**Dancing penguin robot for a school team**

**Who and why**
- A junior school team enters a robot dance contest. It needs a small wheeled robot, dressed as a sailor penguin, that dances by itself to music.
- It also serves as a teaching aid, so pupils must be able to see and handle how it works.

**Volume and cost**
- One robot a year.
- All parts and outside work: €250 at most.

**Dance**
- Runs, arcs and spins on the spot.
- At least 150 mm/s, and a full turn in 3 s or less.
- Starts on hearing the music, or by a button.
- Notices people and objects ahead, beside it and at its rear quarters.
- Dances for 30 minutes on one set of cells.

**Size and mass**
- 200 to 270 mm tall, to be seen from the back row.
- Spins within a circle of 360 mm.
- 800 g at most, so that a child can lift it with one hand.

**Stage and handling**
- Indoor floor, with joints up to 3 mm high.
- Stands, undamaged, when a hand presses 7 N on a wing, 110 mm from the centreline and abreast of the body.
- Survives a 30 N knock low at its rear, as when it backs into a step.

**Power and safety**
- 6 V nominal, from cells that any supermarket sells.
- Cells put in backwards do no harm.
- One switch stops all motion while the program keeps running.

**Teaching and service**
- Each electronic function can be shown, tested and replaced by itself, without soldering.
- New dances load from the classroom computer's RS-232 port.

## Design

## What the dance asks of the drive

I size the drive at the mass limit of 0.8 kg, a weight of 7.85 N. The hardest regular task is the 3 mm floor joint. With a 68 mm wheel the edge lies √(34² − 31²) = 14 mm ahead of the axle. Each driven wheel carries about 3.2 N, so it needs 3.2 × 0.014 = 0.045 Nm. Speeding up at 1.2 m/s² takes less.

A standard hobby servo converted to endless turning gives 0.13 Nm running and 0.4 Nm stalled. At 315°/s the tyre runs at 5.5 rad/s × 34 mm = 187 mm/s.

## Choices that shape the robot

| Question | Chosen | Rejected, and why |
|---|---|---|
| Support | two driven wheels, ball caster behind | four driven wheels: two more drives, and they scrub in a spin, so a timed turn depends on floor grip |
| Drive | converted servos | gearmotors with encoders: they would hold a timed dance better, but need driver stages and cost more |
| Frame | the round sensor board itself | a separate plate: 28 optical parts and resistors would still need a board |
| Electronics | six stacked boards | one flat board: 6 × 61 × 50 = 18,300 mm² of a 25,400 mm² disc that also holds wheels and sensors, and no body height |
| Supply | two packs of four AA | one pack: a 2 A start through about 0.6 Ω of cells drops 1.2 V, leaving 4.8 V for a 5 V regulator |

## Keeping the caster down

The caster stands 78 mm behind the axle. I estimate the centre of mass at 15 mm behind the axle and 59 mm up. Braking lifts the caster at 9.81 × 15/59 = 2.5 m/s², so the program ramps every speed change to 1.2 m/s².

This fixes the battery position. Each loaded pack weighs about 108 g and hangs 21 mm behind the axle. Centred on the axle, the two would bring the centre of mass forward by 216 × 21/690 = 6.6 mm, and the caster would lift at 1.4 m/s². That leaves almost no margin.

There is no front skid. If the robot does pitch forward, the logic pack's hanging lead touches first and gives way, and a front emitter stops it at about 26°. Its balance point is atan(15/25) = 31°, so it falls back onto the caster.

## From floor to deck

The layers from the floor up are cells, servos and deck. The cells clear the floor by 4.4 mm. A printed cradle hangs each servo under the deck, whose underside lies 46.6 mm up. The wheels rise through slots in the 180 mm deck. Each slot sits 0.75 mm outward of its wheel, which leaves 4 mm outside for the 3.2 mm that the horn slides along its spline.

The caster post takes the 30 N knock at the ball's centre, 37 mm below the deck. Its 16 mm face has a contact radius of 7.5 mm, so the M4 screw is pulled with 30 × 37.1/7.5 = 148 N.

## The tower is the penguin's spine

Stack-through sockets carry the bus from board to board. The 17 mm standoffs set a pitch of 18.6 mm, so the pins enter the next socket by 4.7 mm; contact needs 3.7 to 6.3 mm. Standoffs of 15 or 20 mm would miss that range.

The boards, from below, are power, sensor, servo, sound, processor and serial. The head stands on the top one, and its hat ends 238 mm above the floor.

Two columns of M3 nylon standoffs, 24 mm apart, tie the boards and the head to the deck. A 7 N press on a wing puts 7 × 110/24 = 32 N on each. That is about 6 MPa in the thread.

## Wings that get pressed

Both wings are one 4 mm foam core between 0.3 mm card skins. With their middles 4.3 mm apart, the skins are about 150 times as stiff as the same two glued face to face.

Two 2 mm spring-steel spars lie across the sound board and sweep back under the wings. The press lands 22 mm ahead of the front arm, and the arms lie 34 mm apart, so the front spar takes up to 7 × (34 + 22)/34 = 11.5 N. This acts 65.5 mm beyond the board's edge, where the bending stress is 11.5 × 65.5/0.785 = 960 MPa. Twist from the sweep, 11.5 × 38.6 = 444 Nmm, brings it to about 1,080 MPa, which piano wire of about 1,900 MPa carries and soft wire does not. Two screwed PETG clips hold each spar down on the board, 10 mm either side of its middle. Glue stops the spar from sliding in them, and wax on the board keeps the glue off it, so the wings lift off with their clips once four screws are out. The one nearer the press bears up to 1.5 × 11.5 × 65.5/20.5 = 55 N. This pulls its M3 screw with 55 × 13/7 = 102 N and bends the clip at about 12 MPa.

A 75 mm round opening behind the tower is to let a hand reach the start and reset buttons, which the deck still lacks. Their places lie inside the triangle of wheels and caster, so pressing them cannot tip the robot.

## One robot, so no tooling

| Pieces | Material | Process | What it asks of the shape |
|---|---|---|---|
| Deck, six tower boards | FR4 | etched, drilled, routed | flat, 1.6 mm |
| Cradles, wheel hubs, spar clips, contact guards | PETG | filament printing | one flat face on the bed |
| Caster post | acetal | turned, tapped | plain cylinder |
| Spars | spring steel | bent, tinned | two bends in one plane |
| Tyres, wing core, neck foot | foam | laser cut | flat outline |
| Wing skins, spar straps, neck, label | card | laser cut, some folded | constant thickness |
| Head, beak, hat | PA12 | sintered, painted | open, so that powder runs out |

Servos, horns, battery holders, caster, standoffs, connectors, switches and fasteners are bought.

## Leads and supply

The logic pack feeds the power board, and the drive pack feeds the servo board. Each has a switch, and is to have a resettable fuse and a series transistor that blocks a pack reversed as a whole; these two are not in the model yet. The servo board's switch cuts both drives and leaves the processor running.

The servo leads are longer than their routes. Their slack is led round the nylon cradle screws, which stand 16 mm above the deck, and one lead loops on under the left wing. A ribbon brings five detectors to the sensor board; the other two use the bus.

## Building and opening it

1. Solder the deck, then fit base standoffs and hangers.
2. Fit cradles and servos, lift the wheels through their slots and screw them on.
3. Fit post, caster and battery holders, and glue a guard to each plus contact.
4. Stack three boards and plug in the leads.
5. Add the sound board with the wings, then the processor board.
6. Add the serial board with the neck screwed to it, then head, beak and hat.
7. Fit the cells from below.

To open the tower, unsnap the hat and undo two screws inside the head. The neck lifts off with the top board.

## Against the brief

| Target | Verdict |
|---|---|
| 200 to 270 mm tall | met: 238 mm |
| 360 mm spin circle | met: 323 mm over the wings |
| 800 g | met by estimate: 690 g; to be weighed |
| 150 mm/s | met at 6 V: 187 mm/s; lost below about 4.8 V at the servos |
| Full turn in 3 s | met at 6 V: 2.6 s with ramps; lost below about 5 V at the servos. A 158 mm track makes it 2.8 s, lost below about 5.6 V |
| 3 mm joints | torque and clearance suffice; to be tested |
| 7 N on a wing | abreast of the tower's middle, to be tested: at the estimated 690 g it tips at about 9 N, a thin margin. Missed further back: abreast of the tower's rear edge it tips at 5.9 N. The track must grow from 143 to at least 158 mm, and the deck with it, unless the buyer says that only the middle counts |
| 30 N rear knock | to be tested; the post's screw sees 148 N |
| 30 minutes | charge suffices: 0.7 A × 0.5 h = 0.35 Ah, of 1 Ah or more; speed at the end to be tested; if the servos then get less than 5 V, or 5.6 V with the 158 mm track, faster ones are needed |
| Start by music or button | provided for, though the buttons and the microphone are not drawn; to be tested |
| Sensing | seven stations, 46° apart; range to be tested |
| 6 V, common cells | met: four AA in each pack |
| Reversed cells | to be blocked by transistors, which are not drawn; to be tested. They miss a single reversed cell, which the other three would charge until it may burst. So an insulating guard stands 0.5 mm higher than each plus contact, with a gap of 6.4 mm: a cell's raised end, up to 5.5 mm wide and at least 1 mm high, reaches in, and its flat end does not; to be tried with several makes |
| Stop switch | met: it cuts both drives only |
| Separate functions | met for the six plug-in boards: glue would tie the neck to the serial board, and solder the spars to the sound board, so countersunk screws, flush under the head, hold the neck, and screwed clips the spars; the clips must still pass the 7 N press. Missed for the infrared stations, soldered to the deck: pin sockets must replace the solder of their 28 parts. Still to be worked out are sockets that fit both the domes' and the resistors' leads and keep the domes at their height, and how the front emitter stays in its socket when the robot pitches onto it. The model that follows has no such sockets, and it is not to be released without them |
| RS-232 | own board and socket; a 1.5 m adapter lead, not yet among the pieces, must come with the robot, from a three-way plug to a nine-way D socket that fits the port; loading to be tested |
| €250 | not costed: all parts and outside work must be priced before release; servos, card, foam and tool-free processes serve it |

I accept these weak spots:
- The dance is timed without encoders, so it drifts with cell voltage and floor.
- Each wheel overhangs the servo's plain bush, with no outer bearing.
- Only about 4 mm of deck remains outside the corners of each wheel slot.

One stalled servo may not open the drive fuse, and this I do not accept, because at about 1 A it can overheat. So each servo has its own resettable fuse on the servo board, which holds 0.7/2 = 0.35 A and trips at 0.75 A; its voltage drop costs a little speed. A stall draws at most 1 × 4.8/6 = 0.8 A at 4.8 V, and under 0.75 A below 4.5 V, so on worn cells the fuse may never trip. Each servo therefore also needs a timed cut-off, set between 0.35 A and the stall current on worn cells, which the model lacks. The trip is to be tested with one wheel held and with both, on fresh and on worn cells.

design.py (build123d, millimetres) builds the pieces and their assembly, and ends with product, the parts list, where each made piece names the folder of its shop programs. Its other words: bodies: what moves as one, the first standing still; joins: how the copies of a body hold; joints: a tree, each at 0 in the pose drawn; holds_by: the pair that keeps a setting, or hand, or load; stops: copies that meet at the end of a range; rolls: how it runs on the floor; cables: drawn only; order: each copy with the way it comes from, and how far; show: about six seconds of the product at work; along: threaded on before the wire is fixed; yearly: how many are made in a year; spec: the ratings, loads, sizes and flows of such a product; drives: what moves each axis. Part 1 of 2:

FILE: design.py
"""Dancing penguin: a two-wheeled contest robot with a tower of boards on a round circuit-board deck."""
import math

from build123d import *


LEFT, RIGHT = -1, 1
SIDES = (LEFT, RIGHT)
ON_BASE = (Align.CENTER, Align.CENTER, Align.MIN)
HANGING = (Align.CENTER, Align.CENTER, Align.MAX)

# Wheels
WHEEL_D, WHEEL_W, TRACK = 68, 8, 143
AXLE_Z = WHEEL_D / 2
HUB_D, HUB_RIM, HUB_WEB = 57, 2, 2
HUB_LIP_D, HUB_LIP = 59, 0.8
HUB_RIBS, HUB_RIB_W, HUB_WINDOW_D, HUB_PILOT = 6, 1.6, 9, 1.8
TYRE_STRETCH = 1  # the ring is cut this much smaller than the hub

# Standard-size hobby servo: 48 x 10 flange holes, 25-tooth spline
SERVO_L, SERVO_W, SERVO_H = 40.4, 19.8, 36
SERVO_MID = 10  # from the shaft to the middle of the case
SERVO_X = 27.5  # from the robot's middle to the case's bottom
FLANGE_Z, FLANGE_T, FLANGE_L = 26.6, 2.5, 54.5
FLANGE_HOLES = (48, 10)
SERVO_LEAD_Z, GROMMET = 3.5, (2.5, 6, 4)
SPLINE_D, SPLINE_ROOT, SPLINE_TEETH, SPLINE_TOP = 5.9, 5.4, 25, 40
HORN_D, HORN_T, HORN_FACE, HORN_BOSS, HORN_FLOOR = 21, 2.5, 42, 9, 41.5
HORN_FOOT, HORN_PCD, HORN_SCREWS, HORN_HOLE = 36.8, 16, 4, 2.4

# Servo cradle
CRADLE_PLATE, CRADLE_IN, CRADLE_OUT, CRADLE_L, CRADLE_PLAY = 2.4, 26.5, 64, 58, 0.3
CRADLE_R, SERVO_ROOM = 2, SERVO_W + 2 * CRADLE_PLAY
CRADLE_H = CRADLE_PLATE + SERVO_ROOM
FLANGE_PILOT, FLANGE_PILOT_L, HOLDER_PILOT, HOLDER_PILOT_L = 2.8, 13, 2.4, 9  # for thread-forming screws
FRONT_WALL_IN = 35  # the front wall stops short of the servo's grommet, so that the servo goes in with its lead on
HOLDER_BOSS_D = 7
NYLON_SCREWS = {LEFT: [(-58, 6), (-35.5, 6), (-36, 24)], RIGHT: [(58, 6), (35.5, 6), (43, 22)]}
NYLON_L, NYLON_HEAD_D, NUT_D, NUT_H = 20, 7.5, 7.5, 3.2

# Deck
BOARD_T, DECK_D = 1.6, 180
DECK_Z = AXLE_Z + CRADLE_H - SERVO_ROOM / 2
DECK_TOP = DECK_Z + BOARD_T
SLOT_W, SLOT_L, SLOT_BULGE, SLOT_R = 14.5, 66, 1.5, 1
SLOT_SHIFT = 0.75  # outward, so that the wheel can be slid onto its spline
SPARE_HOLES, SPARE_D = [(side * 45, y) for side in SIDES for y in (-12.5, 43)], 2.5
LEAD_SLOT, SERVO_SLOT_AT = (10, 5), (-32, -23)  # a lead's plug passes through
LOGIC_SLOT_AT, DRIVE_SLOT_AT = (-18, -25), (-34, 43.5)
M3_CLEAR, M4_CLEAR = 3.2, 4.3
RESET_AT, START_AT = (-10, 60), (10, 60)  # pressed downward, between wheels and caster, under the wings' cut-out

# Infrared stations: a detector above the rim, an emitter below it, a resistor for each
STATIONS, STATION_STEP, STATION_R, STATION_GAP = 7, 46, 83, 8
DOME_D, DOME_L, DOME_FLANGE_D, DOME_REACH, DOME_RISE = 5, 8.6, 5.8, 2, 3.8
RESISTOR_D, RESISTOR_L, RESISTOR_PITCH, RESISTOR_RISE = 2.4, 6.3, 10.16, 1.8
RESISTORS_RIGHT = [(15, -85, 0), (48.5, -62.5, 0), (66.5, -42, 90), (82, -11, 90), (82, 17, 90), (66.5, 44, 90), (44, 64, 0)]
RESISTORS = [(-x, y, turn) for x, y, turn in RESISTORS_RIGHT[::-1]] + RESISTORS_RIGHT
LEAD_L, RESISTOR_HOLE, DOME_HOLE = 2.8, 0.8, 0.9

# Tower: 2.54 mm stack-through sockets with 0.64 mm square pins
TOWER_W = 61
STANDOFF_L, STANDOFF_AF, STANDOFF_STUD, STANDOFF_DEPTH = 17, 5.5, 8, 8  # two M3 columns behind the neck tie the boards to the deck
TOWER_PITCH = STANDOFF_L + BOARD_T
TOWER_L, TOWER_Y = 50, 5
PITCH, PIN, PIN_HOLE, BUS_PINS = 2.54, 0.64, 1.0, 16
BUS_X = 9.5 * PITCH
GRIP = 0.04  # interference of a contact or plug on its mate
SOCKET_H, SPACER_H, PIN_ENTRY, PIN_CLIPPED = 8.5, 2.5, 6, 2
SOCKET_TAIL = 14.8  # Samtec SSQ, lead style 04: it enters the next socket by 4.7, where 3.7 to 6.3 make contact
BASE_STANDOFF_L = SPACER_H + SOCKET_H
TOWER_BOARDS = ("power", "sensor", "servo", "sound", "processor", "serial")
LEVEL = {"deck": DECK_Z} | {name: DECK_TOP + BASE_STANDOFF_L + k * TOWER_PITCH for k, name in enumerate(TOWER_BOARDS)}
TOWER_FRONT, TOWER_BACK = TOWER_Y - TOWER_L / 2, TOWER_Y + TOWER_L / 2
SPACER_Z = TOWER_PITCH - SOCKET_H - SPACER_H  # above the board's underside

# Lead sockets (JST XH, servo header) and switches: board, x, y, turn
XH_PITCH, XH_H, XH_BACK, XH_MOUTH, XH_DEPTH, XH_PLUG_L, XH_PLUG_H = 2.5, 6.1, 2.2, 9.2, 5.5, 7.8, 4.1
SERVO_PLUG_L, SERVO_HEADER_MOUTH = 14, 4
FUSE_SIZE, FUSE_Y = (3.2, 1.6, 0.8), 4  # one behind each servo header
SWITCH_PITCH, SWITCH_SIZE, SWITCH_TRAVEL, SWITCH_HOLE = 4.7, (12.7, 6.6, 6.6), 3, 1.5
SLIDER_W, SLIDER_Y = 3.8, -5.8
RIBBON_START = ("deck", -4, -33, 0)
LOGIC_INLET = ("power", -13, TOWER_BACK - XH_MOUTH, 180)
RIBBON_END = ("sensor", 11, TOWER_BACK - XH_MOUTH, 180)
DRIVE_INLET = ("servo", -16, TOWER_BACK - XH_MOUTH, 180)
PROGRAM_PORT = ("processor", -11, TOWER_BACK - XH_MOUTH, 180)
SERIAL_PORT = ("serial", 0, TOWER_BACK - XH_MOUTH, 180)
SERVO_PORTS = {LEFT: ("servo", 6, TOWER_FRONT + 9, 0), RIGHT: ("servo", -4, TOWER_BACK - 9, 180)}
SWITCHES = [("power", 12, TOWER_BACK - 9, 180), ("servo", 12, TOWER_BACK - 9, 180)]

# Holders for four AA cells (IEC R6), open side down
HOLDER_W, HOLDER_L, HOLDER_H, HOLDER_WALL, HOLDER_BASE, HOLDER_X = 63, 58, 15, 1.5, 1.7, 32
HOLDER_Y = 21  # the packs hang behind the axle, so that their weight keeps the caster down
HOLDER_HOLES, HOLDER_HEAD_D, HANGER_L = (40, 40), 5.6, 26  # screwed inboard to a hanger under the tower's column, outboard to the cradle
CHANNEL_W, CHANNEL_DEPTH = 2, 0.6
CELLS, CELL_D, CELL_L, CELL_PITCH = 4, 14.3, 50.3, 15
BAY_D, CLIP_GAP, CLIP_DROP = 14.6, 13.2, 4.5  # the clips close under the thinnest R6 cell, 13.5
CELL_DROP = HOLDER_BASE + BAY_D / 2
CONTACT_T, BUTTON_H, RIVET_D, SPRING_SQUEEZE = 0.4, 0.8, 2.5, 0.3
GUARD_W, GUARD_L, GUARD_GAP, GUARD_RISE = 12, 10, 6.4, 0.5  # higher than the plus button, so that only a cell's raised end reaches it
HOLDER_TOP = DECK_Z - HANGER_L
COLUMN_X, COLUMN_Y = HOLDER_X - HOLDER_HOLES[0] / 2, HOLDER_Y - HOLDER_HOLES[1] / 2
SLEEVE_AT, SLEEVE_L, SLEEVE_D = (3, -48, 22), 20, 6.5
SPLICE_PLUS, SPLICE_MINUS = 6, 14  # staggered along the sleeve, so that the bare joints cannot touch

# Rear ball caster, the third and last support
# The centre of mass lies 15 behind the axle and 59 up: the caster stays down to 2.5 m/s2, and the robot rights itself from its nose.
CASTER_Y, CASTER_H, CASTER_D, BALL_D, CASTER_STUD, CUP_SKIRT = 78, 23, 23, 19, 8, 4
POST_D, POST_L, POST_WASHERS = 16, DECK_Z - CASTER_H, 1.8
TAP_D, TAP_DEPTH, TAP_DRILL, EDGE_BREAK = 4, 10, 3.3, 0.5

# Both wings are one foam board: a core between two card skins, which make it stiff
WING_T, SKIN_T, WING_ROOT, WING_NOTCH, WING_NOTCH_Y = 4, 0.3, 21, 32, (-17, 32)
WING_EDGE = [(0, 120), (105, 112), (136, 72), (85, -27), (62, -42), (WING_ROOT, -32)]  # ends of tangent arcs
WING_CUT_Y, WING_CUT_D = 76, 75

# Two wire spars lie across the sound board and sweep back under the wings, one on each side of their centre of area
SPAR_D, SPAR_SPAN = 2, 44
SPAR_MIDDLE, SPAR_ARM, SPAR_SWEEP, SPAR_R = 100, 80, 40, 9
SPAR_PLAY = 0.05  # for glue
SPAR_CLIP_W, SPAR_CLIP_H, SPAR_CLIP_X = 10, 5, 10  # a pressed wing levers its spars over the board's edge, up into these
SPAR_CLIP_TOE, SPAR_CLIP_SCREW, SPAR_CLIP_HEEL = 2.8, 6, 13  # from the spar: outward to one end, inward to the screw and to the other end
STEEL_NUT_AF, STEEL_NUT_H = 5.5, 2.4  # M3
STRAP_FROM, STRAP_L, STRAP_FLANGE, STRAP_SLOPE = 6, 76, 7, 60  # card glued over each arm and its cut end
STRAP_R, STRAP_FOLDS = SPAR_D / 2 + SPAR_PLAY, (STRAP_SLOPE, -2 * STRAP_SLOPE, STRAP_SLOPE)
SPAR_Z = LEVEL["sound"] + BOARD_T + SPAR_D / 2
WING_Z = SPAR_Z + SPAR_D / 2

NECK_W, NECK_T, NECK_R, NECK_Y, NECK_FOLD_Z, NECK_FLAP_Y = 35, 2, 2, -78, 110, -8
NECK_LEANS = (13, 36, 90)
NOTCH_W, NOTCH_H = 24, 4.5
FOOT_L, FOOT_T, FOOT_Y, FOOT_PLAY = 12, 3, -80, 0.5  # the neck stands astride the foot, and lifts off with the top board
LABEL_W, LABEL_T, LABEL_FROM, LABEL_L = 19.5, 0.3, 10, 100

HEAD_Y, HEAD_Z = -4, LEVEL["serial"] + BOARD_T
HEAD_R, HEAD_MID, HEAD_WALL, HEAD_FLOOR = 39.5, 31, 1.5, 2
RING_R, RING_H, RING_ROUND = 24.5, 5.5, 5
HAT_Z = 54.5
SEAM_W, SEAM_H, PINCH_W, PINCH_H = 0.8, 0.3, 3, 0.8
COLLAR_R, COLLAR_H, TONGUES, TONGUE_W, BARB, BARB_Z, BARB_RAMP = 26.2, 19.5, 3, 8, 1, 15.5, 0.7
COLLAR_WALL = 1.8  # each tongue gives 5 N a mm, at 0.8% strain as the hat goes on
SINTER_PLAY = 0.3  # a side, between sintered pieces
HEAD_PILOT_D, HEAD_HOLE = 5, 3.5
BEAK_W, BEAK_H, BEAK_Z, BEAK_SEAT = 36, 22.4, 27, 39.5
BEAK_RIM = [(9, 6), (6, 3.2), (3, 1.5), (0, 0.8)]  # depth behind the seat, and width round the beak
BEAK_L, BEAK_SPIGOT, BEAK_STEP, BEAK_WALL = 14, 5, 2, 1.4
HAT_WALL, BRIM_R, BRIM_H = 1.3, (34, 37.2, 42), 21.5
CROWN_R, CROWN_H, CROWN_ROUND = (31.8, 26.4), 30, 5


# ---------------------------------------------------------------- places

def place(origin, x_dir, z_dir):
    return Plane(origin, x_dir, z_dir).location


def servo_place(side, along=0):
    """The servo's frame: z along its shaft, x towards the far end of its case."""
    return place((side * (SERVO_X + along), 0, AXLE_Z), (0, 1, 0), (side, 0, 0))


def wheel_place(side):
    return servo_place(side, TRACK / 2 - WHEEL_W / 2 - SERVO_X)


def holder_place(side):
    """The logic pack (right) has its tags at the front, the drive pack (left) at the back."""
    return Location((side * HOLDER_X, HOLDER_Y, HOLDER_TOP), (0, 0, 90 - side * 90))


def on_board(board, x, y, turn):
    return Location((x, y, LEVEL[board] + BOARD_T), (0, 0, turn))


def under_board(board, x, y, turn):
    return Location((x, y, LEVEL[board]), (0, 0, turn)) * Rot(0, 180, 0)


def dome_spots(hand):
    """x, y and turn of the detectors (hand -1) or the emitters (hand 1), from the rear left round the front."""
    turns = [(k - STATIONS // 2) * STATION_STEP for k in range(STATIONS)]
    spots = [Vector(hand * STATION_GAP / 2, -STATION_R).rotate(Axis.Z, turn) for turn in turns]
    return [(spot.X, spot.Y, turn) for spot, turn in zip(spots, turns)]


def pin_row(x, y, turn, count, pitch):
    steps = [Vector((k - (count - 1) / 2) * pitch, 0).rotate(Axis.Z, turn) for k in range(count)]
    return [(x + step.X, y + step.Y) for step in steps]


def bus_pins(side):
    return pin_row(side * BUS_X, TOWER_Y, 90, BUS_PINS, PITCH)


def bay_x(k):
    return (k - (CELLS - 1) / 2) * CELL_PITCH


def neck_runs():
    """The neck's three straight lengths between its folds."""
    low, high, _ = map(math.radians, NECK_LEANS)
    lower = (NECK_FOLD_Z - DECK_TOP - NECK_T * math.sin(low)) / math.cos(low)
    upper = (LEVEL["serial"] - NECK_FOLD_Z) / math.cos(high)
    flap = NECK_FLAP_Y - NECK_Y - lower * math.sin(low) - upper * math.sin(high)
    first, second = ((NECK_R + NECK_T) * math.tan(math.radians(fold / 2)) for fold in NECK_FOLDS)
    return [lower - first, upper - first - second, flap - second]


def label_runs():
    lower = neck_runs()[0] - LABEL_FROM
    return [lower, LABEL_L - lower - math.radians(NECK_FOLDS[0]) * (NECK_R + NECK_T)]


def strap_runs():
    """Flange, flank, flank and flange of the strap that lies over a spar."""
    slope = math.radians(STRAP_SLOPE)
    flank = (SPAR_D + SPAR_PLAY - (2 * STRAP_R + SKIN_T) * (1 - math.cos(slope))) / math.sin(slope)
    return [STRAP_FLANGE, flank, flank, STRAP_FLANGE]


def strap_place(side, y):
    slope, sweep = math.radians(STRAP_SLOPE), math.radians(SPAR_SWEEP)
    ridge = STRAP_FLANGE + (2 * STRAP_R + SKIN_T) * math.sin(slope) + strap_runs()[1] * math.cos(slope)
    arm = Vector(side * math.cos(sweep), math.sin(sweep))
    middle = Vector(side * SPAR_MIDDLE / 2, y, WING_Z) + arm * (STRAP_FROM + STRAP_L / 2)
    return place(middle, arm.rotate(Axis.Z, 90), (0, 0, -1)) * Pos(-ridge, 0)


def neck_place():
    lean = math.radians(NECK_LEANS[0])
    return place((0, NECK_Y, DECK_TOP + NECK_T * math.sin(lean)), (0, math.sin(lean), math.cos(lean)), (0, math.cos(lean), -math.sin(lean)))


NECK_FOLDS = [after - before for before, after in zip(NECK_LEANS, NECK_LEANS[1:])]
SPAR_YS = [TOWER_Y + end * SPAR_SPAN / 2 for end in (-1, 1)]
SPAR_CLIPS = [(side * SPAR_CLIP_X, y, turn) for y, turn in zip(SPAR_YS, (0, 180)) for side in SIDES]
SPAR_CLIP_SCREWS = [(side * SPAR_CLIP_X, TOWER_Y + end * (SPAR_SPAN / 2 - SPAR_CLIP_SCREW)) for end in (-1, 1) for side in SIDES]
COLUMNS = [(side * COLUMN_X, COLUMN_Y) for side in SIDES]
HOLDER_BOSS = (COLUMN_X + HOLDER_HOLES[0], COLUMN_Y + HOLDER_HOLES[1])
DECK_SCREWS = [*NYLON_SCREWS[LEFT], *NYLON_SCREWS[RIGHT], (0, CASTER_Y)]
DECK_HOLES = [(M4_CLEAR, DECK_SCREWS), (SPARE_D, SPARE_HOLES)]
HEAD_HOLES = [(HEAD_PILOT_D + 0.3, [(0, HEAD_Y)])]
NECK_SCREWS = [(side * 10, -14) for side in SIDES]  # flush with the serial board, under the head


# ---------------------------------------------------------------- boards

def deck_outline():
    with BuildSketch() as slot:
        with BuildLine():
            front = SagittaArc((-SLOT_W / 2, -SLOT_L / 2), (SLOT_W / 2, -SLOT_L / 2), -SLOT_BULGE)
            back = SagittaArc((SLOT_W / 2, SLOT_L / 2), (-SLOT_W / 2, SLOT_L / 2), -SLOT_BULGE)
            Line(front @ 1, back @ 0)
            Line(back @ 1, front @ 0)
        make_face()
        fillet(slot.vertices(), SLOT_R)
    with BuildSketch() as outline:
        Circle(DECK_D / 2)
        with GridLocations(TRACK + 2 * SLOT_SHIFT, 0, 2, 1):
            add(slot.sketch, mode=Mode.SUBTRACT)
        with Locations(SERVO_SLOT_AT, LOGIC_SLOT_AT, DRIVE_SLOT_AT):
            SlotOverall(*LEAD_SLOT, mode=Mode.SUBTRACT)
    return outline.sketch


def tower_outline():
    with BuildSketch() as outline:
        with Locations((0, TOWER_Y)):
            Rectangle(TOWER_W, TOWER_L)
    return outline.sketch


def bare_board(outline, holes):
    """A board with the holes for bus and columns, and holes as (diameter, places)."""
    with BuildPart() as board:
        extrude(outline, BOARD_T)
        with BuildSketch():
            for d, spots in [(PIN_HOLE, bus_pins(LEFT) + bus_pins(RIGHT)), (M3_CLEAR, COLUMNS), *holes]:
                with Locations(*spots):
                    Circle(d / 2)
        extrude(amount=BOARD_T, mode=Mode.SUBTRACT)
    return board.part


def make_deck():
    return bare_board(deck_outline(), [
        *DECK_HOLES,
        (PIN_HOLE, pin_row(*RIBBON_START[1:], 5, XH_PITCH)),
        (DOME_HOLE, [pin for hand in SIDES for spot in dome_spots(hand) for pin in pin_row(*spot, 2, PITCH)]),
        (RESISTOR_HOLE, [pin for spot in RESISTORS for pin in pin_row(*spot, 2, RESISTOR_PITCH)])])


def make_power_board():
    return bare_board(tower_outline(), [
        (PIN_HOLE, pin_row(*LOGIC_INLET[1:], 2, XH_PITCH)),
        (SWITCH_HOLE, pin_row(*SWITCHES[0][1:], 3, SWITCH_PITCH))])


def make_sensor_board():
    return bare_board(tower_outline(), [(PIN_HOLE, pin_row(*RIBBON_END[1:], 5, XH_PITCH))])


def make_servo_board():
    return bare_board(tower_outline(), [
        (PIN_HOLE, pin_row(*DRIVE_INLET[1:], 2, XH_PITCH)),
        (PIN_HOLE, [pin for port in SERVO_PORTS.values() for pin in pin_row(*port[1:], 3, PITCH)]),
        (SWITCH_HOLE, pin_row(*SWITCHES[1][1:], 3, SWITCH_PITCH))])


def make_sound_board():
    return bare_board(tower_outline(), [(M3_CLEAR, SPAR_CLIP_SCREWS)])


def make_processor_board():
    return bare_board(tower_outline(), [(PIN_HOLE, pin_row(*PROGRAM_PORT[1:], 5, XH_PITCH))])


def make_serial_board():
    blank = bare_board(tower_outline(), [
        (PIN_HOLE, pin_row(*SERIAL_PORT[1:], 3, XH_PITCH)),
        *HEAD_HOLES])
    with BuildPart() as board:
        add(blank)
        with Locations(*[(x, y, BOARD_T) for x, y in NECK_SCREWS]):
            CounterSinkHole(M3_CLEAR / 2, HOLDER_HEAD_D / 2, BOARD_T, 90)
    return board.part


# ---------------------------------------------------------------- drives

def make_right_cradle():
    return cradle(RIGHT)


def make_left_cradle():
    return cradle(LEFT)


def cradle(side):
    """A plate under the deck (z = 0) with two walls: the servo's flanges screw to their ends, the holder to a boss on the rear one."""
    flange = SERVO_X + FLANGE_Z
    axle = AXLE_Z - DECK_Z
    wall = (CRADLE_L - SERVO_L) / 2 - CRADLE_PLAY
    with BuildPart() as body:
        with BuildSketch():
            with Locations(((CRADLE_IN + CRADLE_OUT) / 2, SERVO_MID)):
                RectangleRounded(CRADLE_OUT - CRADLE_IN, CRADLE_L, CRADLE_R)
        extrude(amount=-CRADLE_PLATE)
        for end, inner, height in ((-1, FRONT_WALL_IN, CRADLE_H), (1, CRADLE_IN, HANGER_L)):
            with BuildSketch() as foot:
                with Locations(((inner + flange) / 2, SERVO_MID + end * (CRADLE_L - wall) / 2)):
                    Rectangle(flange - inner, wall)
                fillet(foot.vertices().sort_by_distance((inner, SERVO_MID + end * CRADLE_L / 2, 0))[0], CRADLE_R)
            extrude(amount=-height)
            chamfer(body.edges().group_by(Axis.Z)[0].filter_by(Axis.X).sort_by_distance((flange, SERVO_MID, -height))[0], 0.6)
        with Locations(HOLDER_BOSS):
            Cylinder(HOLDER_BOSS_D / 2, HANGER_L, align=HANGING)
            Box(HOLDER_BOSS_D / 2, HOLDER_BOSS_D / 2, HANGER_L, align=Align.MAX)
        with BuildSketch(Plane.YZ.offset(flange)):
            with Locations((SERVO_MID, axle)):
                with GridLocations(*FLANGE_HOLES, 2, 2):
                    Circle(FLANGE_PILOT / 2)
        extrude(amount=-FLANGE_PILOT_L, mode=Mode.SUBTRACT)
        with BuildSketch(Plane.XY.offset(-HANGER_L)):
            with Locations(HOLDER_BOSS):
                Circle(HOLDER_PILOT / 2)
        extrude(amount=HOLDER_PILOT_L, mode=Mode.SUBTRACT)
        if side == LEFT:
            mirror(about=Plane.YZ, mode=Mode.REPLACE)
        with Locations(*[Location((x, y, -CRADLE_PLATE), (180, 0, 0)) for x, y in NYLON_SCREWS[side]]):
            CounterSinkHole(M4_CLEAR / 2, NYLON_HEAD_D / 2, CRADLE_PLATE, 90)
    return body.part


def make_hub():
    """Dished towards the servo; z = 0 is the tyre's inner side."""
    seat = SERVO_X + HORN_FACE - (TRACK - WHEEL_W) / 2
    rim, web = HUB_D / 2 - HUB_RIM, WHEEL_W - HUB_WEB
    pad, bore = HORN_D / 2 + 1, HORN_BOSS / 2 + 0.15
    with BuildPart() as hub:
        with BuildSketch(Plane.XZ):
            Polygon((bore + 0.5, seat), (pad, seat), (pad + 1.5, web), (rim - 2, web), (rim, web - 2), (rim, -HUB_LIP), (HUB_LIP_D / 2, -HUB_LIP),
                    (HUB_LIP_D / 2, -0.3), (HUB_D / 2, 0.7), (HUB_D / 2, WHEEL_W - 0.5), (HUB_D / 2 - 0.5, WHEEL_W), (bore, WHEEL_W), (bore, seat + 0.5), align=None)
        revolve(axis=Axis.Z)
        with BuildSketch(Plane.XY.offset(seat)):
            with PolarLocations((pad + rim) / 2, HUB_RIBS):
                Rectangle(rim - pad + 1, HUB_RIB_W)
        extrude(amount=web - seat)
        with Locations((0, 0, WHEEL_W)):
            with PolarLocations(HORN_PCD / 2, HORN_SCREWS):
                Hole(HUB_PILOT / 2)
            with PolarLocations((pad + rim) / 2, HUB_RIBS, 180 / HUB_RIBS):
                Hole(HUB_WINDOW_D / 2)
    return hub.part


def make_tyre():
    with BuildPart() as tyre:
        with BuildSketch():
            Circle(WHEEL_D / 2)
            Circle((HUB_D - TYRE_STRETCH) / 2, mode=Mode.SUBTRACT)
        extrude(amount=WHEEL_W)
    return tyre.part


def spline():
    with BuildSketch() as teeth:
        Polygon(*[Vector((SPLINE_ROOT if k % 2 else SPLINE_D) / 2, 0).rotate(Axis.Z, k * 180 / SPLINE_TEETH) for k in range(2 * SPLINE_TEETH)], align=None)
    return teeth.sketch


def make_servo_case():
    with BuildPart() as case:
        with BuildSketch():
            with Locations((SERVO_MID, 0)):
                RectangleRounded(SERVO_L, SERVO_W, 1.5)
        extrude(amount=SERVO_H - 3)
        chamfer(case.edges().group_by(Axis.Z)[-1], 1)
        with BuildSketch(Plane.XY.offset(SERVO_H - 3)):  # gear housing
            Circle(8.5)
            with Locations((SERVO_MID, 0)):
                SlotOverall(18, 11)
        extrude(amount=1.8)
        Cylinder(6.5, SERVO_H, align=ON_BASE)
        with BuildSketch(Plane.XY.offset(FLANGE_Z)):
            with Locations((SERVO_MID, 0)):
                RectangleRounded(FLANGE_L, SERVO_W - 1.5, 2)
                with GridLocations(*FLANGE_HOLES, 2, 2):
                    Circle(4.3 / 2, mode=Mode.SUBTRACT)
        extrude(amount=FLANGE_T)
        with Locations((SERVO_MID, 0, FLANGE_Z + FLANGE_T)):
            Box(FLANGE_L - 4, 1.5, 1.5, align=ON_BASE)
        for seam in (6, FLANGE_Z - 3):  # between the three parts of the case
            with BuildSketch(Plane.XY.offset(seam)):
                with Locations((SERVO_MID, 0)):
                    Rectangle(SERVO_L + 1, SERVO_W + 1)
                    RectangleRounded(SERVO_L - 0.6, SERVO_W - 0.6, 1.2, mode=Mode.SUBTRACT)
            extrude(amount=0.4, mode=Mode.SUBTRACT)
        with BuildSketch():  # heads of the four case screws
            with Locations((SERVO_MID, 0)):
                with GridLocations(SERVO_L - 5.5, SERVO_W - 5.5, 2, 2):
                    Circle(2)
                    Circle(1.6, mode=Mode.SUBTRACT)
        extrude(amount=1.2, mode=Mode.SUBTRACT)
        with Locations((SERVO_MID - SERVO_L / 2, 0, SERVO_LEAD_Z)):  # grommet
            Box(*GROMMET, align=(Align.MAX, Align.CENTER, Align.CENTER))
        with Locations((0, 0, SERVO_H)):
            Hole(6.1 / 2, 8)
    return case.part


def make_servo_output():
    with BuildPart() as output:
        with Locations((0, 0, SERVO_H + 0.5)):
            Cylinder(3, 8.4, align=HANGING)
        extrude(spline().moved(Location((0, 0, SERVO_H + 0.5))), SPLINE_TOP - SERVO_H - 0.5, (0, 0, 1))
        with Locations((0, 0, SPLINE_TOP)):
            Hole(3 / 2, 8)
    return output.part


def make_horn():
    with BuildPart() as horn:
        with Locations((0, 0, HORN_FOOT)):
            Cylinder(HORN_BOSS / 2, HORN_FACE + 2 - HORN_FOOT, align=ON_BASE)
        with Locations((0, 0, HORN_FACE)):
            Cylinder(HORN_D / 2, HORN_T, align=HANGING)
            with PolarLocations(HORN_PCD / 2, HORN_SCREWS):
                Hole(HORN_HOLE / 2)
        extrude(spline(), SPLINE_TOP, (0, 0, 1), mode=Mode.SUBTRACT)
        with Locations((0, 0, HORN_FACE + 2)):
            CounterBoreHole(3.2 / 2, 6.6 / 2, HORN_FACE + 2 - HORN_FLOOR)
    return horn.part


# ---------------------------------------------------------------- supports

def make_caster_post():
    """Drilled through, and countersunk and tapped M4 at both ends."""
    with BuildPart() as post:
        Cylinder(POST_D / 2, POST_L, align=HANGING)
        chamfer(post.edges().filter_by(GeomType.CIRCLE), EDGE_BREAK)
        Hole(TAP_DRILL / 2)
        with Locations((0, 0, 0), Location((0, 0, -POST_L), (180, 0, 0))):
            CounterSinkHole(TAP_D / 2, TAP_D / 2 + 0.3, TAP_DEPTH, 90)
    return post.part


def standoff(length, stud):
    """A hexagon on z = 0, tapped M3 at its top, with a stud or a second tapped hole at its foot."""
    with BuildPart() as pillar:
        with BuildSketch():
            RegularPolygon(STANDOFF_AF / 2, 6, major_radius=False, rotation=30)
        extrude(amount=length)
        with Locations((0, 0, length)):
            Hole(3 / 2, STANDOFF_DEPTH)
        if stud:
            Cylinder(3 / 2, STANDOFF_STUD, align=HANGING)
            chamfer(pillar.edges().group_by(Axis.Z)[0], 0.35)
        else:
            Cylinder(3 / 2, STANDOFF_DEPTH, align=ON_BASE, mode=Mode.SUBTRACT)
    return pillar.part


def make_plus_guard():
    """An arch round a plus button, open downward, where the cells come in; z = 0 lies on the contact."""
    with BuildPart() as guard:
        with BuildSketch():
            Rectangle(GUARD_W, GUARD_L)
            Circle(GUARD_GAP / 2, mode=Mode.SUBTRACT)
            Rectangle(GUARD_GAP, GUARD_L, align=(Align.CENTER, Align.MAX), mode=Mode.SUBTRACT)
        extrude(amount=BUTTON_H + GUARD_RISE - CONTACT_T)
    return guard.part


def make_caster_cup():
    """The origin is the ball's centre."""
    top = CASTER_H - BALL_D / 2
    with BuildPart() as cup:
        with Locations((0, 0, top)):
            Cylinder(CASTER_D / 2, top + CUP_SKIRT, align=HANGING)
            chamfer(cup.edges().group_by(Axis.Z)[0], 1.5)
            Cylinder(TAP_D / 2, CASTER_STUD, align=ON_BASE)
        Sphere(BALL_D / 2 + 0.05, mode=Mode.SUBTRACT)
    return cup.part


def make_caster_ball():
    with BuildPart() as ball:
        Sphere(BALL_D / 2)
    return ball.part


# ---------------------------------------------------------------- costume

def wing_outline():
    front, back = WING_NOTCH_Y
    with BuildSketch() as outline:
        with BuildLine():
            heading = (1, 0)
            for start, end in zip(WING_EDGE, WING_EDGE[1:]):
                heading = TangentArc(start, end, tangent=heading) % 1
            Polyline(WING_EDGE[-1], (WING_ROOT, front), (WING_NOTCH, front), (WING_NOTCH, back), (0, back))
            mirror(about=Plane.YZ)
        make_face()
        with Locations((0, WING_CUT_Y)):
            Circle(WING_CUT_D / 2, mode=Mode.SUBTRACT)
    return outline.sketch


def make_wing():
    outline = wing_outline()
    with BuildPart() as core:
        extrude(outline, WING_T, dir=(0, 0, 1))
    return core.part


def make_wing_skin():
    outline = wing_outline()
    with BuildPart() as skin:
        extrude(outline, SKIN_T, dir=(0, 0, 1))
    return skin.part


def make_spar():
    """One wire from wing to wing, straight across the tower and swept back at both ends."""
    knee = Vector(SPAR_MIDDLE / 2, 0)
    tip = knee + Vector(SPAR_ARM, 0).rotate(Axis.Z, SPAR_SWEEP)
    with BuildPart() as spar:
        with BuildLine() as path:
            FilletPolyline((-tip.X, tip.Y), -knee, knee, tip, radius=SPAR_R)
        with BuildSketch(Plane(tip, z_dir=knee - tip)):
            Circle(SPAR_D / 2)
        sweep(path=path.wire())
    return spar.part


def make_spar_strap():
    edge = folded_edge(strap_runs(), STRAP_FOLDS, STRAP_R, SKIN_T)
    with BuildPart() as strap:
        extrude(edge, STRAP_L / 2, both=True)
    return strap.part


def make_spar_clip():
    """z = 0 is the board's face; the spar lies along x in the groove, and the screw stands behind it."""
    with BuildPart() as clip:
        with Locations((0, -SPAR_CLIP_TOE, 0)):
            Box(SPAR_CLIP_W, SPAR_CLIP_TOE + SPAR_CLIP_HEEL, SPAR_CLIP_H, align=(Align.CENTER, Align.MIN, Align.MIN))
        with BuildSketch(Plane.YZ):  # a round-topped groove, with room for glue
            SlotOverall(SPAR_D + 2 * STRAP_R, 2 * STRAP_R, rotation=90)
        extrude(amount=SPAR_CLIP_W, both=True, mode=Mode.SUBTRACT)
        with Locations((0, SPAR_CLIP_SCREW, SPAR_CLIP_H)):
            Hole(M3_CLEAR / 2)
    return clip.part


def folded_edge(runs, folds, radius, thickness):
    """The edge of a strip that starts along x, in the plane XZ; a positive fold goes upward."""
    with BuildSketch(Plane.XZ) as edge:
        with BuildLine():
            ends = []
            for rise in (0, thickness):
                line = PolarLine((0, rise), runs[0], 0)
                for run, fold in zip(runs[1:], folds):
                    arc = JernArc(line @ 1, line % 1, radius + (thickness - rise if fold > 0 else rise), fold)
                    line = Line(arc @ 1, arc @ 1 + (arc % 1) * run)
                ends.append(line @ 1)
            Line((0, 0), (0, thickness))
            Line(*ends)
        make_face()
    return edge.sketch


def make_neck():
    edge = folded_edge(neck_runs(), NECK_FOLDS, NECK_R, NECK_T)
    holes = [neck_place().inverse() * Location((x, y, LEVEL["serial"])) for x, y in NECK_SCREWS]
    with BuildPart() as neck:
        extrude(edge, NECK_W / 2, both=True)
        Box(2 * NOTCH_H, NOTCH_W, 4 * NECK_T, mode=Mode.SUBTRACT)
        with Locations(*holes):
            Cylinder(M3_CLEAR / 2, 4 * NECK_T, mode=Mode.SUBTRACT)
    return neck.part


def make_label():
    edge = folded_edge(label_runs(), NECK_FOLDS, NECK_R + NECK_T, LABEL_T)
    with BuildPart() as label:
        extrude(edge, LABEL_W / 2, both=True)
    return label.part


def make_neck_foot():
    with BuildPart() as foot:
        Box(NOTCH_W - 2 * FOOT_PLAY, FOOT_L, FOOT_T, align=ON_BASE)
    return foot.part


def head_profile(inset):
    """Half of the head's section, inset from its skin: foot ring, ball, shoulder and the hat's collar."""
    ball, ring, collar = HEAD_R - inset, RING_R - inset, COLLAR_R - (COLLAR_WALL if inset else 0)
    floor, chin, shoulder = (HEAD_FLOOR if inset else 0), RING_H + inset, HAT_Z - inset
    on_ball = lambda z: (math.sqrt(ball ** 2 - (z - HEAD_MID) ** 2), z)
    with BuildSketch(Plane.XZ) as profile:
        with BuildLine():
            Polyline(on_ball(shoulder), (collar, shoulder), (collar, HAT_Z + COLLAR_H), (0, HAT_Z + COLLAR_H), (0, floor), (ring, floor), (ring, chin), on_ball(chin))
            ThreePointArc(on_ball(chin), on_ball(HEAD_MID), on_ball(shoulder))
        make_face()
        fillet(profile.vertices().sort_by_distance((ring, floor, 0))[0], RING_ROUND - inset)
        fillet(profile.vertices().sort_by_distance((*on_ball(chin), 0))[0], 4 - inset)
    return profile.sketch


def make_head():
    skin, room = head_profile(0), head_profile(HEAD_WALL)
    face = Plane.XZ.offset(BEAK_SEAT).shift_origin((0, -BEAK_SEAT, BEAK_Z))
    with BuildPart() as head:
        revolve(skin, Axis.Z)
        with BuildSketch(Plane.YZ):  # the seam that runs over face and back
            with Locations((0, HEAD_MID)):
                Circle(HEAD_R + SEAM_H)
            with Locations((0, RING_H + 2)):
                Rectangle(3 * HEAD_R, HAT_Z - RING_H - 2.5, align=(Align.CENTER, Align.MIN), mode=Mode.INTERSECT)
        extrude(amount=SEAM_W / 2, both=True)
        with BuildSketch(Plane.YZ) as pinch:  # rib across the foot ring
            Rectangle(2 * (RING_R + PINCH_H), RING_H + 1, align=(Align.CENTER, Align.MIN))
            fillet(pinch.vertices().group_by(Axis.Y)[0], RING_ROUND - 1)
        extrude(amount=PINCH_W / 2, both=True)
        for depth, width in BEAK_RIM:  # the face flows up into a rim round the beak
            with BuildSketch(face.offset(-depth)):
                Ellipse(BEAK_W / 2 + width, BEAK_H / 2 + width)
        loft()
        revolve(room, Axis.Z, mode=Mode.SUBTRACT)
        with BuildSketch(face):  # the beak's seat and socket
            Ellipse(BEAK_W / 2 + 0.8, BEAK_H / 2 + 0.8)
        extrude(amount=1, mode=Mode.SUBTRACT)
        with BuildSketch(face):
            Ellipse(BEAK_W / 2 - BEAK_STEP + SINTER_PLAY, BEAK_H / 2 - BEAK_STEP + SINTER_PLAY)
        extrude(amount=-10, mode=Mode.SUBTRACT)
        with Locations((0, 0, HEAD_FLOOR)):
            Cylinder(HEAD_PILOT_D / 2, HEAD_FLOOR + BOARD_T, align=HANGING)
        chamfer(head.edges().group_by(Axis.Z)[0], 0.4)
        with BuildSketch():
            with Locations(*[(x, y - HEAD_Y) for x, y in COLUMNS]):
                Circle(HEAD_HOLE / 2)
        extrude(amount=HEAD_FLOOR, mode=Mode.SUBTRACT)
        root = HAT_Z + BARB_Z - BARB_RAMP * SINTER_PLAY / BARB
        for k in range(TONGUES):  # spring tongues hold the hat; their barbs are ramped both ways
            turn = Rot(0, 0, 90 + k * 360 / TONGUES)
            with BuildSketch(Plane(turn * Plane.XZ.location)):
                Polygon((COLLAR_R - 1, root), (COLLAR_R, root), (COLLAR_R + BARB, root + BARB_RAMP), (COLLAR_R + BARB, root + BARB_RAMP + 0.4),
                        (COLLAR_R - 0.3, HAT_Z + COLLAR_H), (COLLAR_R - 1, HAT_Z + COLLAR_H), align=None)
            extrude(amount=TONGUE_W / 4, both=True)
            with Locations(turn * Pos(COLLAR_R, 0, HAT_Z + 0.5)):
                with GridLocations(0, TONGUE_W + 1, 1, 2):
                    Box(6, 1, COLLAR_H, align=ON_BASE, mode=Mode.SUBTRACT)
    return head.part


def make_beak():
    """Half an egg on z = 0, with a spigot below."""
    def dome(inset):
        with BuildPart() as ball:
            with BuildSketch(Plane.XZ):
                Ellipse(BEAK_W / 2 - inset, BEAK_L - inset)
                Rectangle(BEAK_W, BEAK_W, align=(Align.MIN, Align.MIN), mode=Mode.INTERSECT)
            revolve(axis=Axis.Z)
            scale(by=(1, (BEAK_H / 2 - inset) / (BEAK_W / 2 - inset), 1), about=(0, 0, 0))
        return ball.part

    skin, room = dome(0), dome(BEAK_STEP + BEAK_WALL)
    with BuildPart() as beak:
        add(skin)
        with BuildSketch():
            Ellipse(BEAK_W / 2 - BEAK_STEP, BEAK_H / 2 - BEAK_STEP)
        extrude(amount=-BEAK_SPIGOT)
        chamfer(beak.edges().group_by(Axis.Z)[0], 0.4)
        with BuildSketch(Plane.XY.offset(-BEAK_SPIGOT)):
            Ellipse(BEAK_W / 2 - BEAK_STEP - BEAK_WALL, BEAK_H / 2 - BEAK_STEP - BEAK_WALL)
        extrude(amount=BEAK_SPIGOT + BEAK_L / 3, mode=Mode.SUBTRACT)
    return beak.part


def make_hat():
    foot, waist, lip = BRIM_R
    low, high = CROWN_R
    inside = lambda z: (low - HAT_WALL + (high - low) * z / CROWN_H, z)
    bead = COLLAR_R + SINTER_PLAY
    with BuildPart() as hat:
        with BuildSketch(Plane.XZ) as profile:
            with BuildLine():
                ThreePointArc((foot, 0), (waist, BRIM_H / 2), (lip, BRIM_H))
                Line((lip, BRIM_H), (lip - HAT_WALL, BRIM_H))
                ThreePointArc((lip - HAT_WALL, BRIM_H), (waist - HAT_WALL, BRIM_H / 2), (foot - 0.8, 2))
                Polyline((foot - 0.8, 2), (low - 0.3, 2), (high, CROWN_H), (0, CROWN_H), (0, CROWN_H - HAT_WALL), inside(CROWN_H - HAT_WALL),
                         inside(BARB_Z), (bead, BARB_Z), (bead, BARB_Z - 1.5), inside(BARB_Z - 6), inside(0), (foot, 0))
            make_face()
            fillet(profile.vertices().sort_by_distance((high, CROWN_H, 0))[0], CROWN_ROUND)
            fillet(profile.vertices().sort_by_distance((*inside(CROWN_H - HAT_WALL), 0))[0], CROWN_ROUND - HAT_WALL)
        revolve(axis=Axis.Z)
    return hat.part


# ---------------------------------------------------------------- bought: supply

def make_holder():
    """z = 0 is the back of its base; the cells lie along y and clip in from below."""
    inner = HOLDER_L - 2 * HOLDER_WALL
    with BuildPart() as holder:
        with BuildSketch(Plane.XZ) as end:
            Rectangle(HOLDER_W, HOLDER_H, align=(Align.CENTER, Align.MAX))
            fillet(end.vertices().group_by(Axis.Y)[0], 6)
        extrude(amount=HOLDER_L / 2, both=True)
        with BuildSketch(Plane.XZ):
            with Locations((0, -CELL_DROP)):
                with GridLocations(CELL_PITCH, 0, CELLS, 1):
                    Circle(BAY_D / 2)
                    Rectangle(CLIP_GAP, HOLDER_H, align=(Align.CENTER, Align.MAX))
            with Locations((0, -CELL_DROP - CLIP_DROP)):
                Rectangle(HOLDER_W, HOLDER_H, align=(Align.CENTER, Align.MAX))
        extrude(amount=inner / 2, both=True, mode=Mode.SUBTRACT)
        with Locations((0, 0, -HOLDER_BASE)):  # the dividers stop short of the contacts
            with GridLocations(0, inner - 12, 1, 2):
                Box(CELLS * CELL_PITCH - 1, 12, HOLDER_H, align=HANGING, mode=Mode.SUBTRACT)
        with BuildSketch(Plane.XZ):
            with Locations((0, -CELL_DROP)):
                with GridLocations(CELL_PITCH, 0, CELLS, 1):
                    Circle(RIVET_D / 2)
        extrude(amount=HOLDER_L, both=True, mode=Mode.SUBTRACT)
        with Locations((CELL_PITCH, HOLDER_L / 2, 0)):  # channel for a lead, in the end wall
            Box(CHANNEL_W, 2 * CHANNEL_DEPTH, HOLDER_H - 2, align=HANGING, mode=Mode.SUBTRACT)
        with Locations(Location((0, 0, -HOLDER_BASE), (180, 0, 0))):
            with GridLocations(*HOLDER_HOLES, 2, 2):
                CounterSinkHole(M3_CLEAR / 2, HOLDER_HEAD_D / 2, HOLDER_BASE, 90)
    return holder.part


def contact(buttons, springs, tag=False):
    """Plus buttons and minus springs at the given x, riveted through an end wall whose inside is z = 0."""
    spots = buttons + springs
    reach = HOLDER_L - 2 * HOLDER_WALL - BUTTON_H - CELL_L + SPRING_SQUEEZE
    with BuildPart() as metal:
        with Locations((sum(spots) / len(spots), 0)):
            Box(max(spots) - min(spots) + 8, 8, CONTACT_T, align=ON_BASE)
        for x in spots:
            with Locations((x, 0)):
                Cylinder(RIVET_D / 2, HOLDER_WALL, align=HANGING)
            with Locations((x, 0, -HOLDER_WALL)):
                Cylinder(3 if x in buttons else 2.2, CONTACT_T, align=HANGING)
                Cylinder(0.8, 2 * CONTACT_T, mode=Mode.SUBTRACT)
                if tag:
                    Box(3, 6.5, CONTACT_T, align=(Align.CENTER, Align.MIN, Align.MAX))
        for x in buttons:
            with Locations((x, 0)):
                Cylinder(2.5, BUTTON_H, align=ON_BASE)
        for x in springs:
            with Locations((x, 0)):
                Cone(3.8, 2.4, reach, align=ON_BASE)
            with Locations((x, 0, CONTACT_T)):
                Cone(3.2, 1.9, reach - CONTACT_T, align=ON_BASE, mode=Mode.SUBTRACT)
    return metal.part


def make_holder_link():
    return contact([CELL_PITCH / 2], [-CELL_PITCH / 2])


def make_plus_tag():
    return contact([0], [], tag=True)


def make_minus_tag():
    return contact([], [0], tag=True)


def make_cell():
    with BuildPart() as cell:
        Cylinder(CELL_D / 2, CELL_L - 1.2, align=ON_BASE)
        chamfer(cell.edges().filter_by(GeomType.CIRCLE), 0.4)
        Cylinder(5.1 / 2, CELL_L, align=ON_BASE)
    return cell.part


def make_sleeve():
    with BuildPart() as sleeve:
        Cylinder(SLEEVE_D / 2, SLEEVE_L, align=ON_BASE)
        fillet(sleeve.edges().filter_by(GeomType.CIRCLE), 1.2)
        Hole(3.2 / 2)
    return sleeve.part


# ---------------------------------------------------------------- bought: parts on the boards (z = 0 is the board's face, mouths look to -y)

def make_dome():
    """A 5 mm optical part with its leads bent square."""
    with BuildPart() as dome:
        with BuildSketch(Plane((0, -DOME_REACH, DOME_RISE))) as half:
            Polygon((0, 0), (0, -DOME_L), (DOME_D / 2, -DOME_L), (DOME_D / 2, -1), (DOME_FLANGE_D / 2, -1), (DOME_FLANGE_D / 2, 0), align=None)
            fillet(half.vertices().sort_by_distance((DOME_D / 2, -DOME_L, 0))[0], DOME_D / 2 - 0.1)
        revolve(axis=Axis((0, 0, DOME_RISE), (0, 1, 0)))
        with Locations((0, 0.25, DOME_RISE + 0.25)):
            with GridLocations(PITCH, 0, 2, 1):
                Box(0.5, DOME_REACH + 0.5, 0.5, align=(Align.CENTER, Align.MAX, Align.MAX))
                Box(0.5, 0.5, DOME_RISE + LEAD_L, align=(Align.CENTER, Align.MAX, Align.MAX))
    return dome.part


def make_resistor():
    half = RESISTOR_PITCH / 2
    with BuildPart() as resistor:
        with Locations((0, 0, RESISTOR_RISE)):
            with GridLocations(RESISTOR_L - 1.8, 0, 2, 1):
                Cylinder(RESISTOR_D / 2, 1.8, rotation=(0, 90, 0))
            fillet(resistor.edges().filter_by(GeomType.CIRCLE), 0.5)
            Cylinder(RESISTOR_D / 2 - 0.2, RESISTOR_L - 1.8, rotation=(0, 90, 0))
        with BuildLine() as lead:
            FilletPolyline((-half, 0, -LEAD_L), (-half, 0, RESISTOR_RISE), (half, 0, RESISTOR_RISE), (half, 0, -LEAD_L), radius=1.2)
        with BuildSketch(Plane((-half, 0, -LEAD_L))):
            Circle(0.3)
        sweep(path=lead.wire())
    return resistor.part


def strip(height):
    """The insulator of a bus strip along y."""
    with BuildPart() as body:
        with BuildSketch():
            Rectangle(PITCH, BUS_PINS * PITCH)
            with GridLocations(0, PITCH, 1, BUS_PINS):
                Rectangle(PIN - GRIP, PIN, mode=Mode.SUBTRACT)
        extrude(amount=height)
    return body.part


def pins(low, high):
    with BuildPart() as row:
        with Locations((0, 0, low)):
            with GridLocations(0, PITCH, 1, BUS_PINS):
                Box(PIN, PIN, high - low, align=ON_BASE)
    return row.part


def make_bus_socket():
    return strip(-SOCKET_H)


def make_bus_spacer():
    return strip(SPACER_H)


def make_bus_pins():
    return pins(PIN_ENTRY - SOCKET_H, SOCKET_TAIL)


def make_clipped_pins():
    return pins(PIN_ENTRY - SOCKET_H, BOARD_T + PIN_CLIPPED)


def make_header_pins():
    return pins(-LEAD_L, SPACER_H + PIN_ENTRY)


def xh_plug_section(ways, grip=0):
    """The plug seen end on, with the two ribs that key it."""
    with BuildSketch() as section:
        Rectangle(ways * XH_PITCH + 0.7 + grip, XH_PLUG_H + grip)
        with Locations((0, XH_PLUG_H / 2)):
            with GridLocations((ways - 1) * XH_PITCH, 0, 2, 1):
                Rectangle(0.8, 1)
    return section.sketch


def xh_plug(ways):
    """z = 0 is its nose, and the wires leave along z."""
    section = xh_plug_section(ways, grip=GRIP)
    with BuildPart() as plug:
        extrude(section, XH_PLUG_L)
        with Locations((0, 0, XH_PLUG_L)):
            Box(ways * XH_PITCH + 2.3, XH_PLUG_H, 0.8, align=HANGING)
            with GridLocations(XH_PITCH, 0, ways, 1):
                Box(1.8, 2.4, 1.5, align=HANGING, mode=Mode.SUBTRACT)
    return plug.part


XH_SIDE_SEAT = place((0, XH_DEPTH - XH_MOUTH, XH_H / 2), (1, 0, 0), (0, -1, 0))
XH_TOP_SEAT = Location((0, 0, XH_MOUTH - XH_BACK - XH_DEPTH))


def xh_socket(ways, seat):
    room = xh_plug_section(ways).moved(seat)
    with BuildPart() as socket:
        with Locations(seat * Pos(0, 0, XH_DEPTH)):
            Box(ways * XH_PITCH + 2.4, XH_H, XH_MOUTH - XH_BACK, align=HANGING)
        extrude(room, XH_DEPTH, mode=Mode.SUBTRACT)
        with GridLocations(XH_PITCH, 0, ways, 1):
            Box(PIN, PIN, LEAD_L, align=HANGING)
            if seat == XH_SIDE_SEAT:
                Box(PIN, PIN, XH_H / 2 + PIN / 2, align=ON_BASE)
                with Locations((0, 0, XH_H / 2)):
                    Box(PIN, XH_BACK, PIN, align=(Align.CENTER, Align.MAX, Align.CENTER))
    return socket.part


def make_servo_header():
    with BuildPart() as header:
        with Locations((0, -SERVO_HEADER_MOUTH, 0)):
            Box(3 * PITCH, SPACER_H, PITCH + 0.2, align=(Align.CENTER, Align.MIN, Align.MIN))
        with Locations((0, PIN / 2, PITCH / 2 + 0.1 + PIN / 2)):
            with GridLocations(PITCH, 0, 3, 1):
                Box(PIN, SERVO_HEADER_MOUTH + PIN_ENTRY, PIN, align=(Align.CENTER, Align.MAX, Align.MAX))
                Box(PIN, PIN, LEAD_L + PITCH / 2, align=(Align.CENTER, Align.MAX, Align.MAX))
    return header.part

SERVO_SEAT = place((0, -SERVO_HEADER_MOUTH, PITCH / 2 + 0.1), (1, 0, 0), (0, -1, 0))


def make_servo_plug():
    with BuildPart() as plug:
        with BuildSketch():
            Rectangle(3 * PITCH + 0.2, PITCH)
            with Locations((-1.5 * PITCH - 0.5, PITCH / 2 - 0.4)):  # key on the signal side
                Rectangle(1, 0.8)
        extrude(amount=SERVO_PLUG_L)
        with GridLocations(PITCH, 0, 3, 1):
            Box(PIN - GRIP, PIN, PIN_ENTRY, align=ON_BASE, mode=Mode.SUBTRACT)
            with Locations((0, 0, SERVO_PLUG_L)):
                Box(1.8, 1.8, 1.5, align=HANGING, mode=Mode.SUBTRACT)
    return plug.part


def make_servo_fuse():
    with BuildPart() as fuse:
        Box(*FUSE_SIZE, align=ON_BASE)
    return fuse.part


def make_switch_body():
    with BuildPart() as body:
        with Locations((0, SLIDER_Y, 0)):
            Box(*SWITCH_SIZE, align=ON_BASE)
        with Locations((0, SLIDER_Y, SWITCH_SIZE[2] / 2)):
            Box(SLIDER_W + SWITCH_TRAVEL, SWITCH_SIZE[1], SLIDER_W + 0.1, align=(Align.CENTER, Align.MAX, Align.CENTER), mode=Mode.SUBTRACT)
            Box(SLIDER_W + SWITCH_TRAVEL + 2, 2.1, SLIDER_W + 0.1, mode=Mode.SUBTRACT)
        with Locations((0, 0.4, SWITCH_SIZE[2] / 2)):
            with GridLocations(SWITCH_PITCH, 0, 3, 1):
                Box(1, 3.2, 0.8, align=(Align.CENTER, Align.MAX, Align.MAX))
                Box(1, 0.8, LEAD_L + SWITCH_SIZE[2] / 2, align=(Align.CENTER, Align.MAX, Align.MAX))
    return body.part


def make_switch_slider():
    """Drawn switched on."""
    with BuildPart() as slider:
        with Locations((-SWITCH_TRAVEL / 2, SLIDER_Y, SWITCH_SIZE[2] / 2)):
            Box(SLIDER_W + 2, 2, SLIDER_W)
            Box(SLIDER_W, 8.5, SLIDER_W, align=(Align.CENTER, Align.MAX, Align.CENTER))
    return slider.part


# ---------------------------------------------------------------- bought: fasteners

def pan_screw(d, length, head_d, head_h, point):
    with BuildPart() as screw:
        Cylinder(head_d / 2, head_h, align=ON_BASE)
        fillet(screw.edges().group_by(Axis.Z)[-1], head_h / 2)
        Cylinder(d / 2, length - point, align=HANGING)
        with Locations((0, 0, -length)):
            Cone(d / 10 if point > d / 2 else d / 2 - point, d / 2, point, align=ON_BASE)
        with Locations((0, 0, head_h)):
            with PolarLocations(0, 2, angular_range=180):
                Box(head_d / 2, d / 5, head_h, mode=Mode.SUBTRACT)
    return screw.part


def countersunk_screw(d, length, head_d):
    with BuildPart() as screw:
        Cylinder(d / 2, length, align=HANGING)
        chamfer(screw.edges().group_by(Axis.Z)[0], d / 8)
        Cone(d / 2, head_d / 2, (head_d - d) / 2, align=HANGING)
        with PolarLocations(0, 2, angular_range=180):
            Box(head_d / 2, d / 5, d / 2, mode=Mode.SUBTRACT)
    return screw.part


def make_post_screw():
    """M4 x 12 with a captive spring washer and flat washer; z = 0 is the flat washer's underside."""
    screw = pan_screw(4, 12, 8, 3.1, 0.5)
    with BuildPart() as unit:
        Cylinder(9 / 2, 0.8, align=ON_BASE)
        Cylinder(7.6 / 2, POST_WASHERS, align=ON_BASE)
        with Locations((0, 0, POST_WASHERS)):
            add(screw)
    return unit.part


def make_nylon_nut():
    with BuildPart() as nut:
        Cylinder(NUT_D / 2, NUT_H, align=ON_BASE)
        fillet(nut.edges().filter_by(GeomType.CIRCLE), 0.5)
        Hole(4 / 2)
    return nut.part


def make_steel_nut():
    with BuildPart() as nut:
        with BuildSketch():
            RegularPolygon(STEEL_NUT_AF / 2, 6, major_radius=False)
            Circle(3 / 2, mode=Mode.SUBTRACT)
        extrude(amount=STEEL_NUT_H)
    return nut.part


def end_wall(side, end, x):
    """On the inside of a holder's end wall, looking at the cells."""
    return holder_place(side) * place((x, end * (HOLDER_L / 2 - HOLDER_WALL), -CELL_DROP), (end, 0, 0), (0, -end, 0))


def cell_place(side, k):
    """The cells lie head to tail, with the pack's plus at the last bay."""
    end = -1 if k % 2 else 1
    return end_wall(side, end, bay_x(k)) * Pos(0, 0, BUTTON_H + CELL_L) * Rot(180, 0, 0)


if __name__ == "__main__":
    hub, tyre, horn, servo_case, servo_output = make_hub(), make_tyre(), make_horn(), make_servo_case(), make_servo_output()
    holder, holder_link, plus_tag, minus_tag, cell = make_holder(), make_holder_link(), make_plus_tag(), make_minus_tag(), make_cell()
    dome, resistor, wing_skin, spar, spar_strap, spar_clip = make_dome(), make_resistor(), make_wing_skin(), make_spar(), make_spar_strap(), make_spar_clip()
    tower_standoff, base_standoff, hanger = standoff(STANDOFF_L, stud=True), standoff(BASE_STANDOFF_L, stud=True), standoff(HANGER_L, stud=False)
    bus_socket, bus_spacer, long_pins, clipped_pins, header_pins = make_bus_socket(), make_bus_spacer(), make_bus_pins(), make_clipped_pins(), make_header_pins()
    battery_socket, battery_plug, five_way_socket, ribbon_plug = xh_socket(2, XH_SIDE_SEAT), xh_plug(2), xh_socket(5, XH_SIDE_SEAT), xh_plug(5)
    servo_header, servo_plug, switch_body, switch_slider = make_servo_header(), make_servo_plug(), make_switch_body(), make_switch_slider()
    nylon_screw, nylon_nut, holder_screw = countersunk_screw(4, NYLON_L, NYLON_HEAD_D), make_nylon_nut(), countersunk_screw(3, 8, HOLDER_HEAD_D)
    flange_screw, hub_screw, head_screw = pan_screw(3.5, 13, 7, 2.6, 2.8), pan_screw(2.2, 8, 4.2, 1.8, 1.8), pan_screw(3, 10, 5.6, 2.4, 0.35)
    shaft_screw = pan_screw(3, 8, 5.6, 2.4, 0.35)
    plus_guard, servo_fuse, steel_nut = make_plus_guard(), make_servo_fuse(), make_steel_nut()
    head_place = Location((0, HEAD_Y, HEAD_Z))

    assembly = Compound(children=[
        Location((0, 0, DECK_Z)) * make_deck(),  # Deck-1
        *[on_board("deck", *spot) * dome for spot in dome_spots(-1)],  # Detector
        *[under_board("deck", *spot) * dome for spot in dome_spots(1)],  # Emitter
        *[on_board("deck", *spot) * resistor for spot in RESISTORS],  # Resistor
        *[on_board("deck", side * BUS_X, TOWER_Y, 0) * bus_spacer for side in SIDES],  # Header strip
        *[on_board("deck", side * BUS_X, TOWER_Y, 0) * header_pins for side in SIDES],  # Header pins
        on_board(*RIBBON_START) * xh_socket(5, XH_TOP_SEAT),  # Deck socket-1
        Location((0, 0, DECK_Z)) * make_left_cradle(),  # Left cradle-1
        Location((0, 0, DECK_Z)) * make_right_cradle(),  # Right cradle-1
        *[Location((x, y, DECK_Z - CRADLE_PLATE), (180, 0, 0)) * nylon_screw for side in SIDES for x, y in NYLON_SCREWS[side]],  # Nylon screw
        *[Location((x, y, DECK_TOP)) * nylon_nut for side in SIDES for x, y in NYLON_SCREWS[side]],  # Nylon nut
        *[servo_place(side) * servo_case for side in SIDES],  # Servo case
        *[servo_place(side) * servo_output for side in SIDES],  # Servo output
        *[servo_place(side, FLANGE_Z + FLANGE_T) * Pos(SERVO_MID, 0) * hole * flange_screw for side in SIDES for hole in GridLocations(*FLANGE_HOLES, 2, 2)],  # Flange screw
        *[servo_place(side) * horn for side in SIDES],  # Horn
        *[servo_place(side, HORN_FLOOR) * shaft_screw for side in SIDES],  # Shaft screw
        *[wheel_place(side) * hub for side in SIDES],  # Hub
        *[wheel_place(side) * tyre for side in SIDES],  # Tyre
        *[servo_place(side, HORN_FACE - HORN_T) * Rot(180, 0, 0) * hole * hub_screw for side in SIDES for hole in PolarLocations(HORN_PCD / 2, HORN_SCREWS)],  # Hub screw
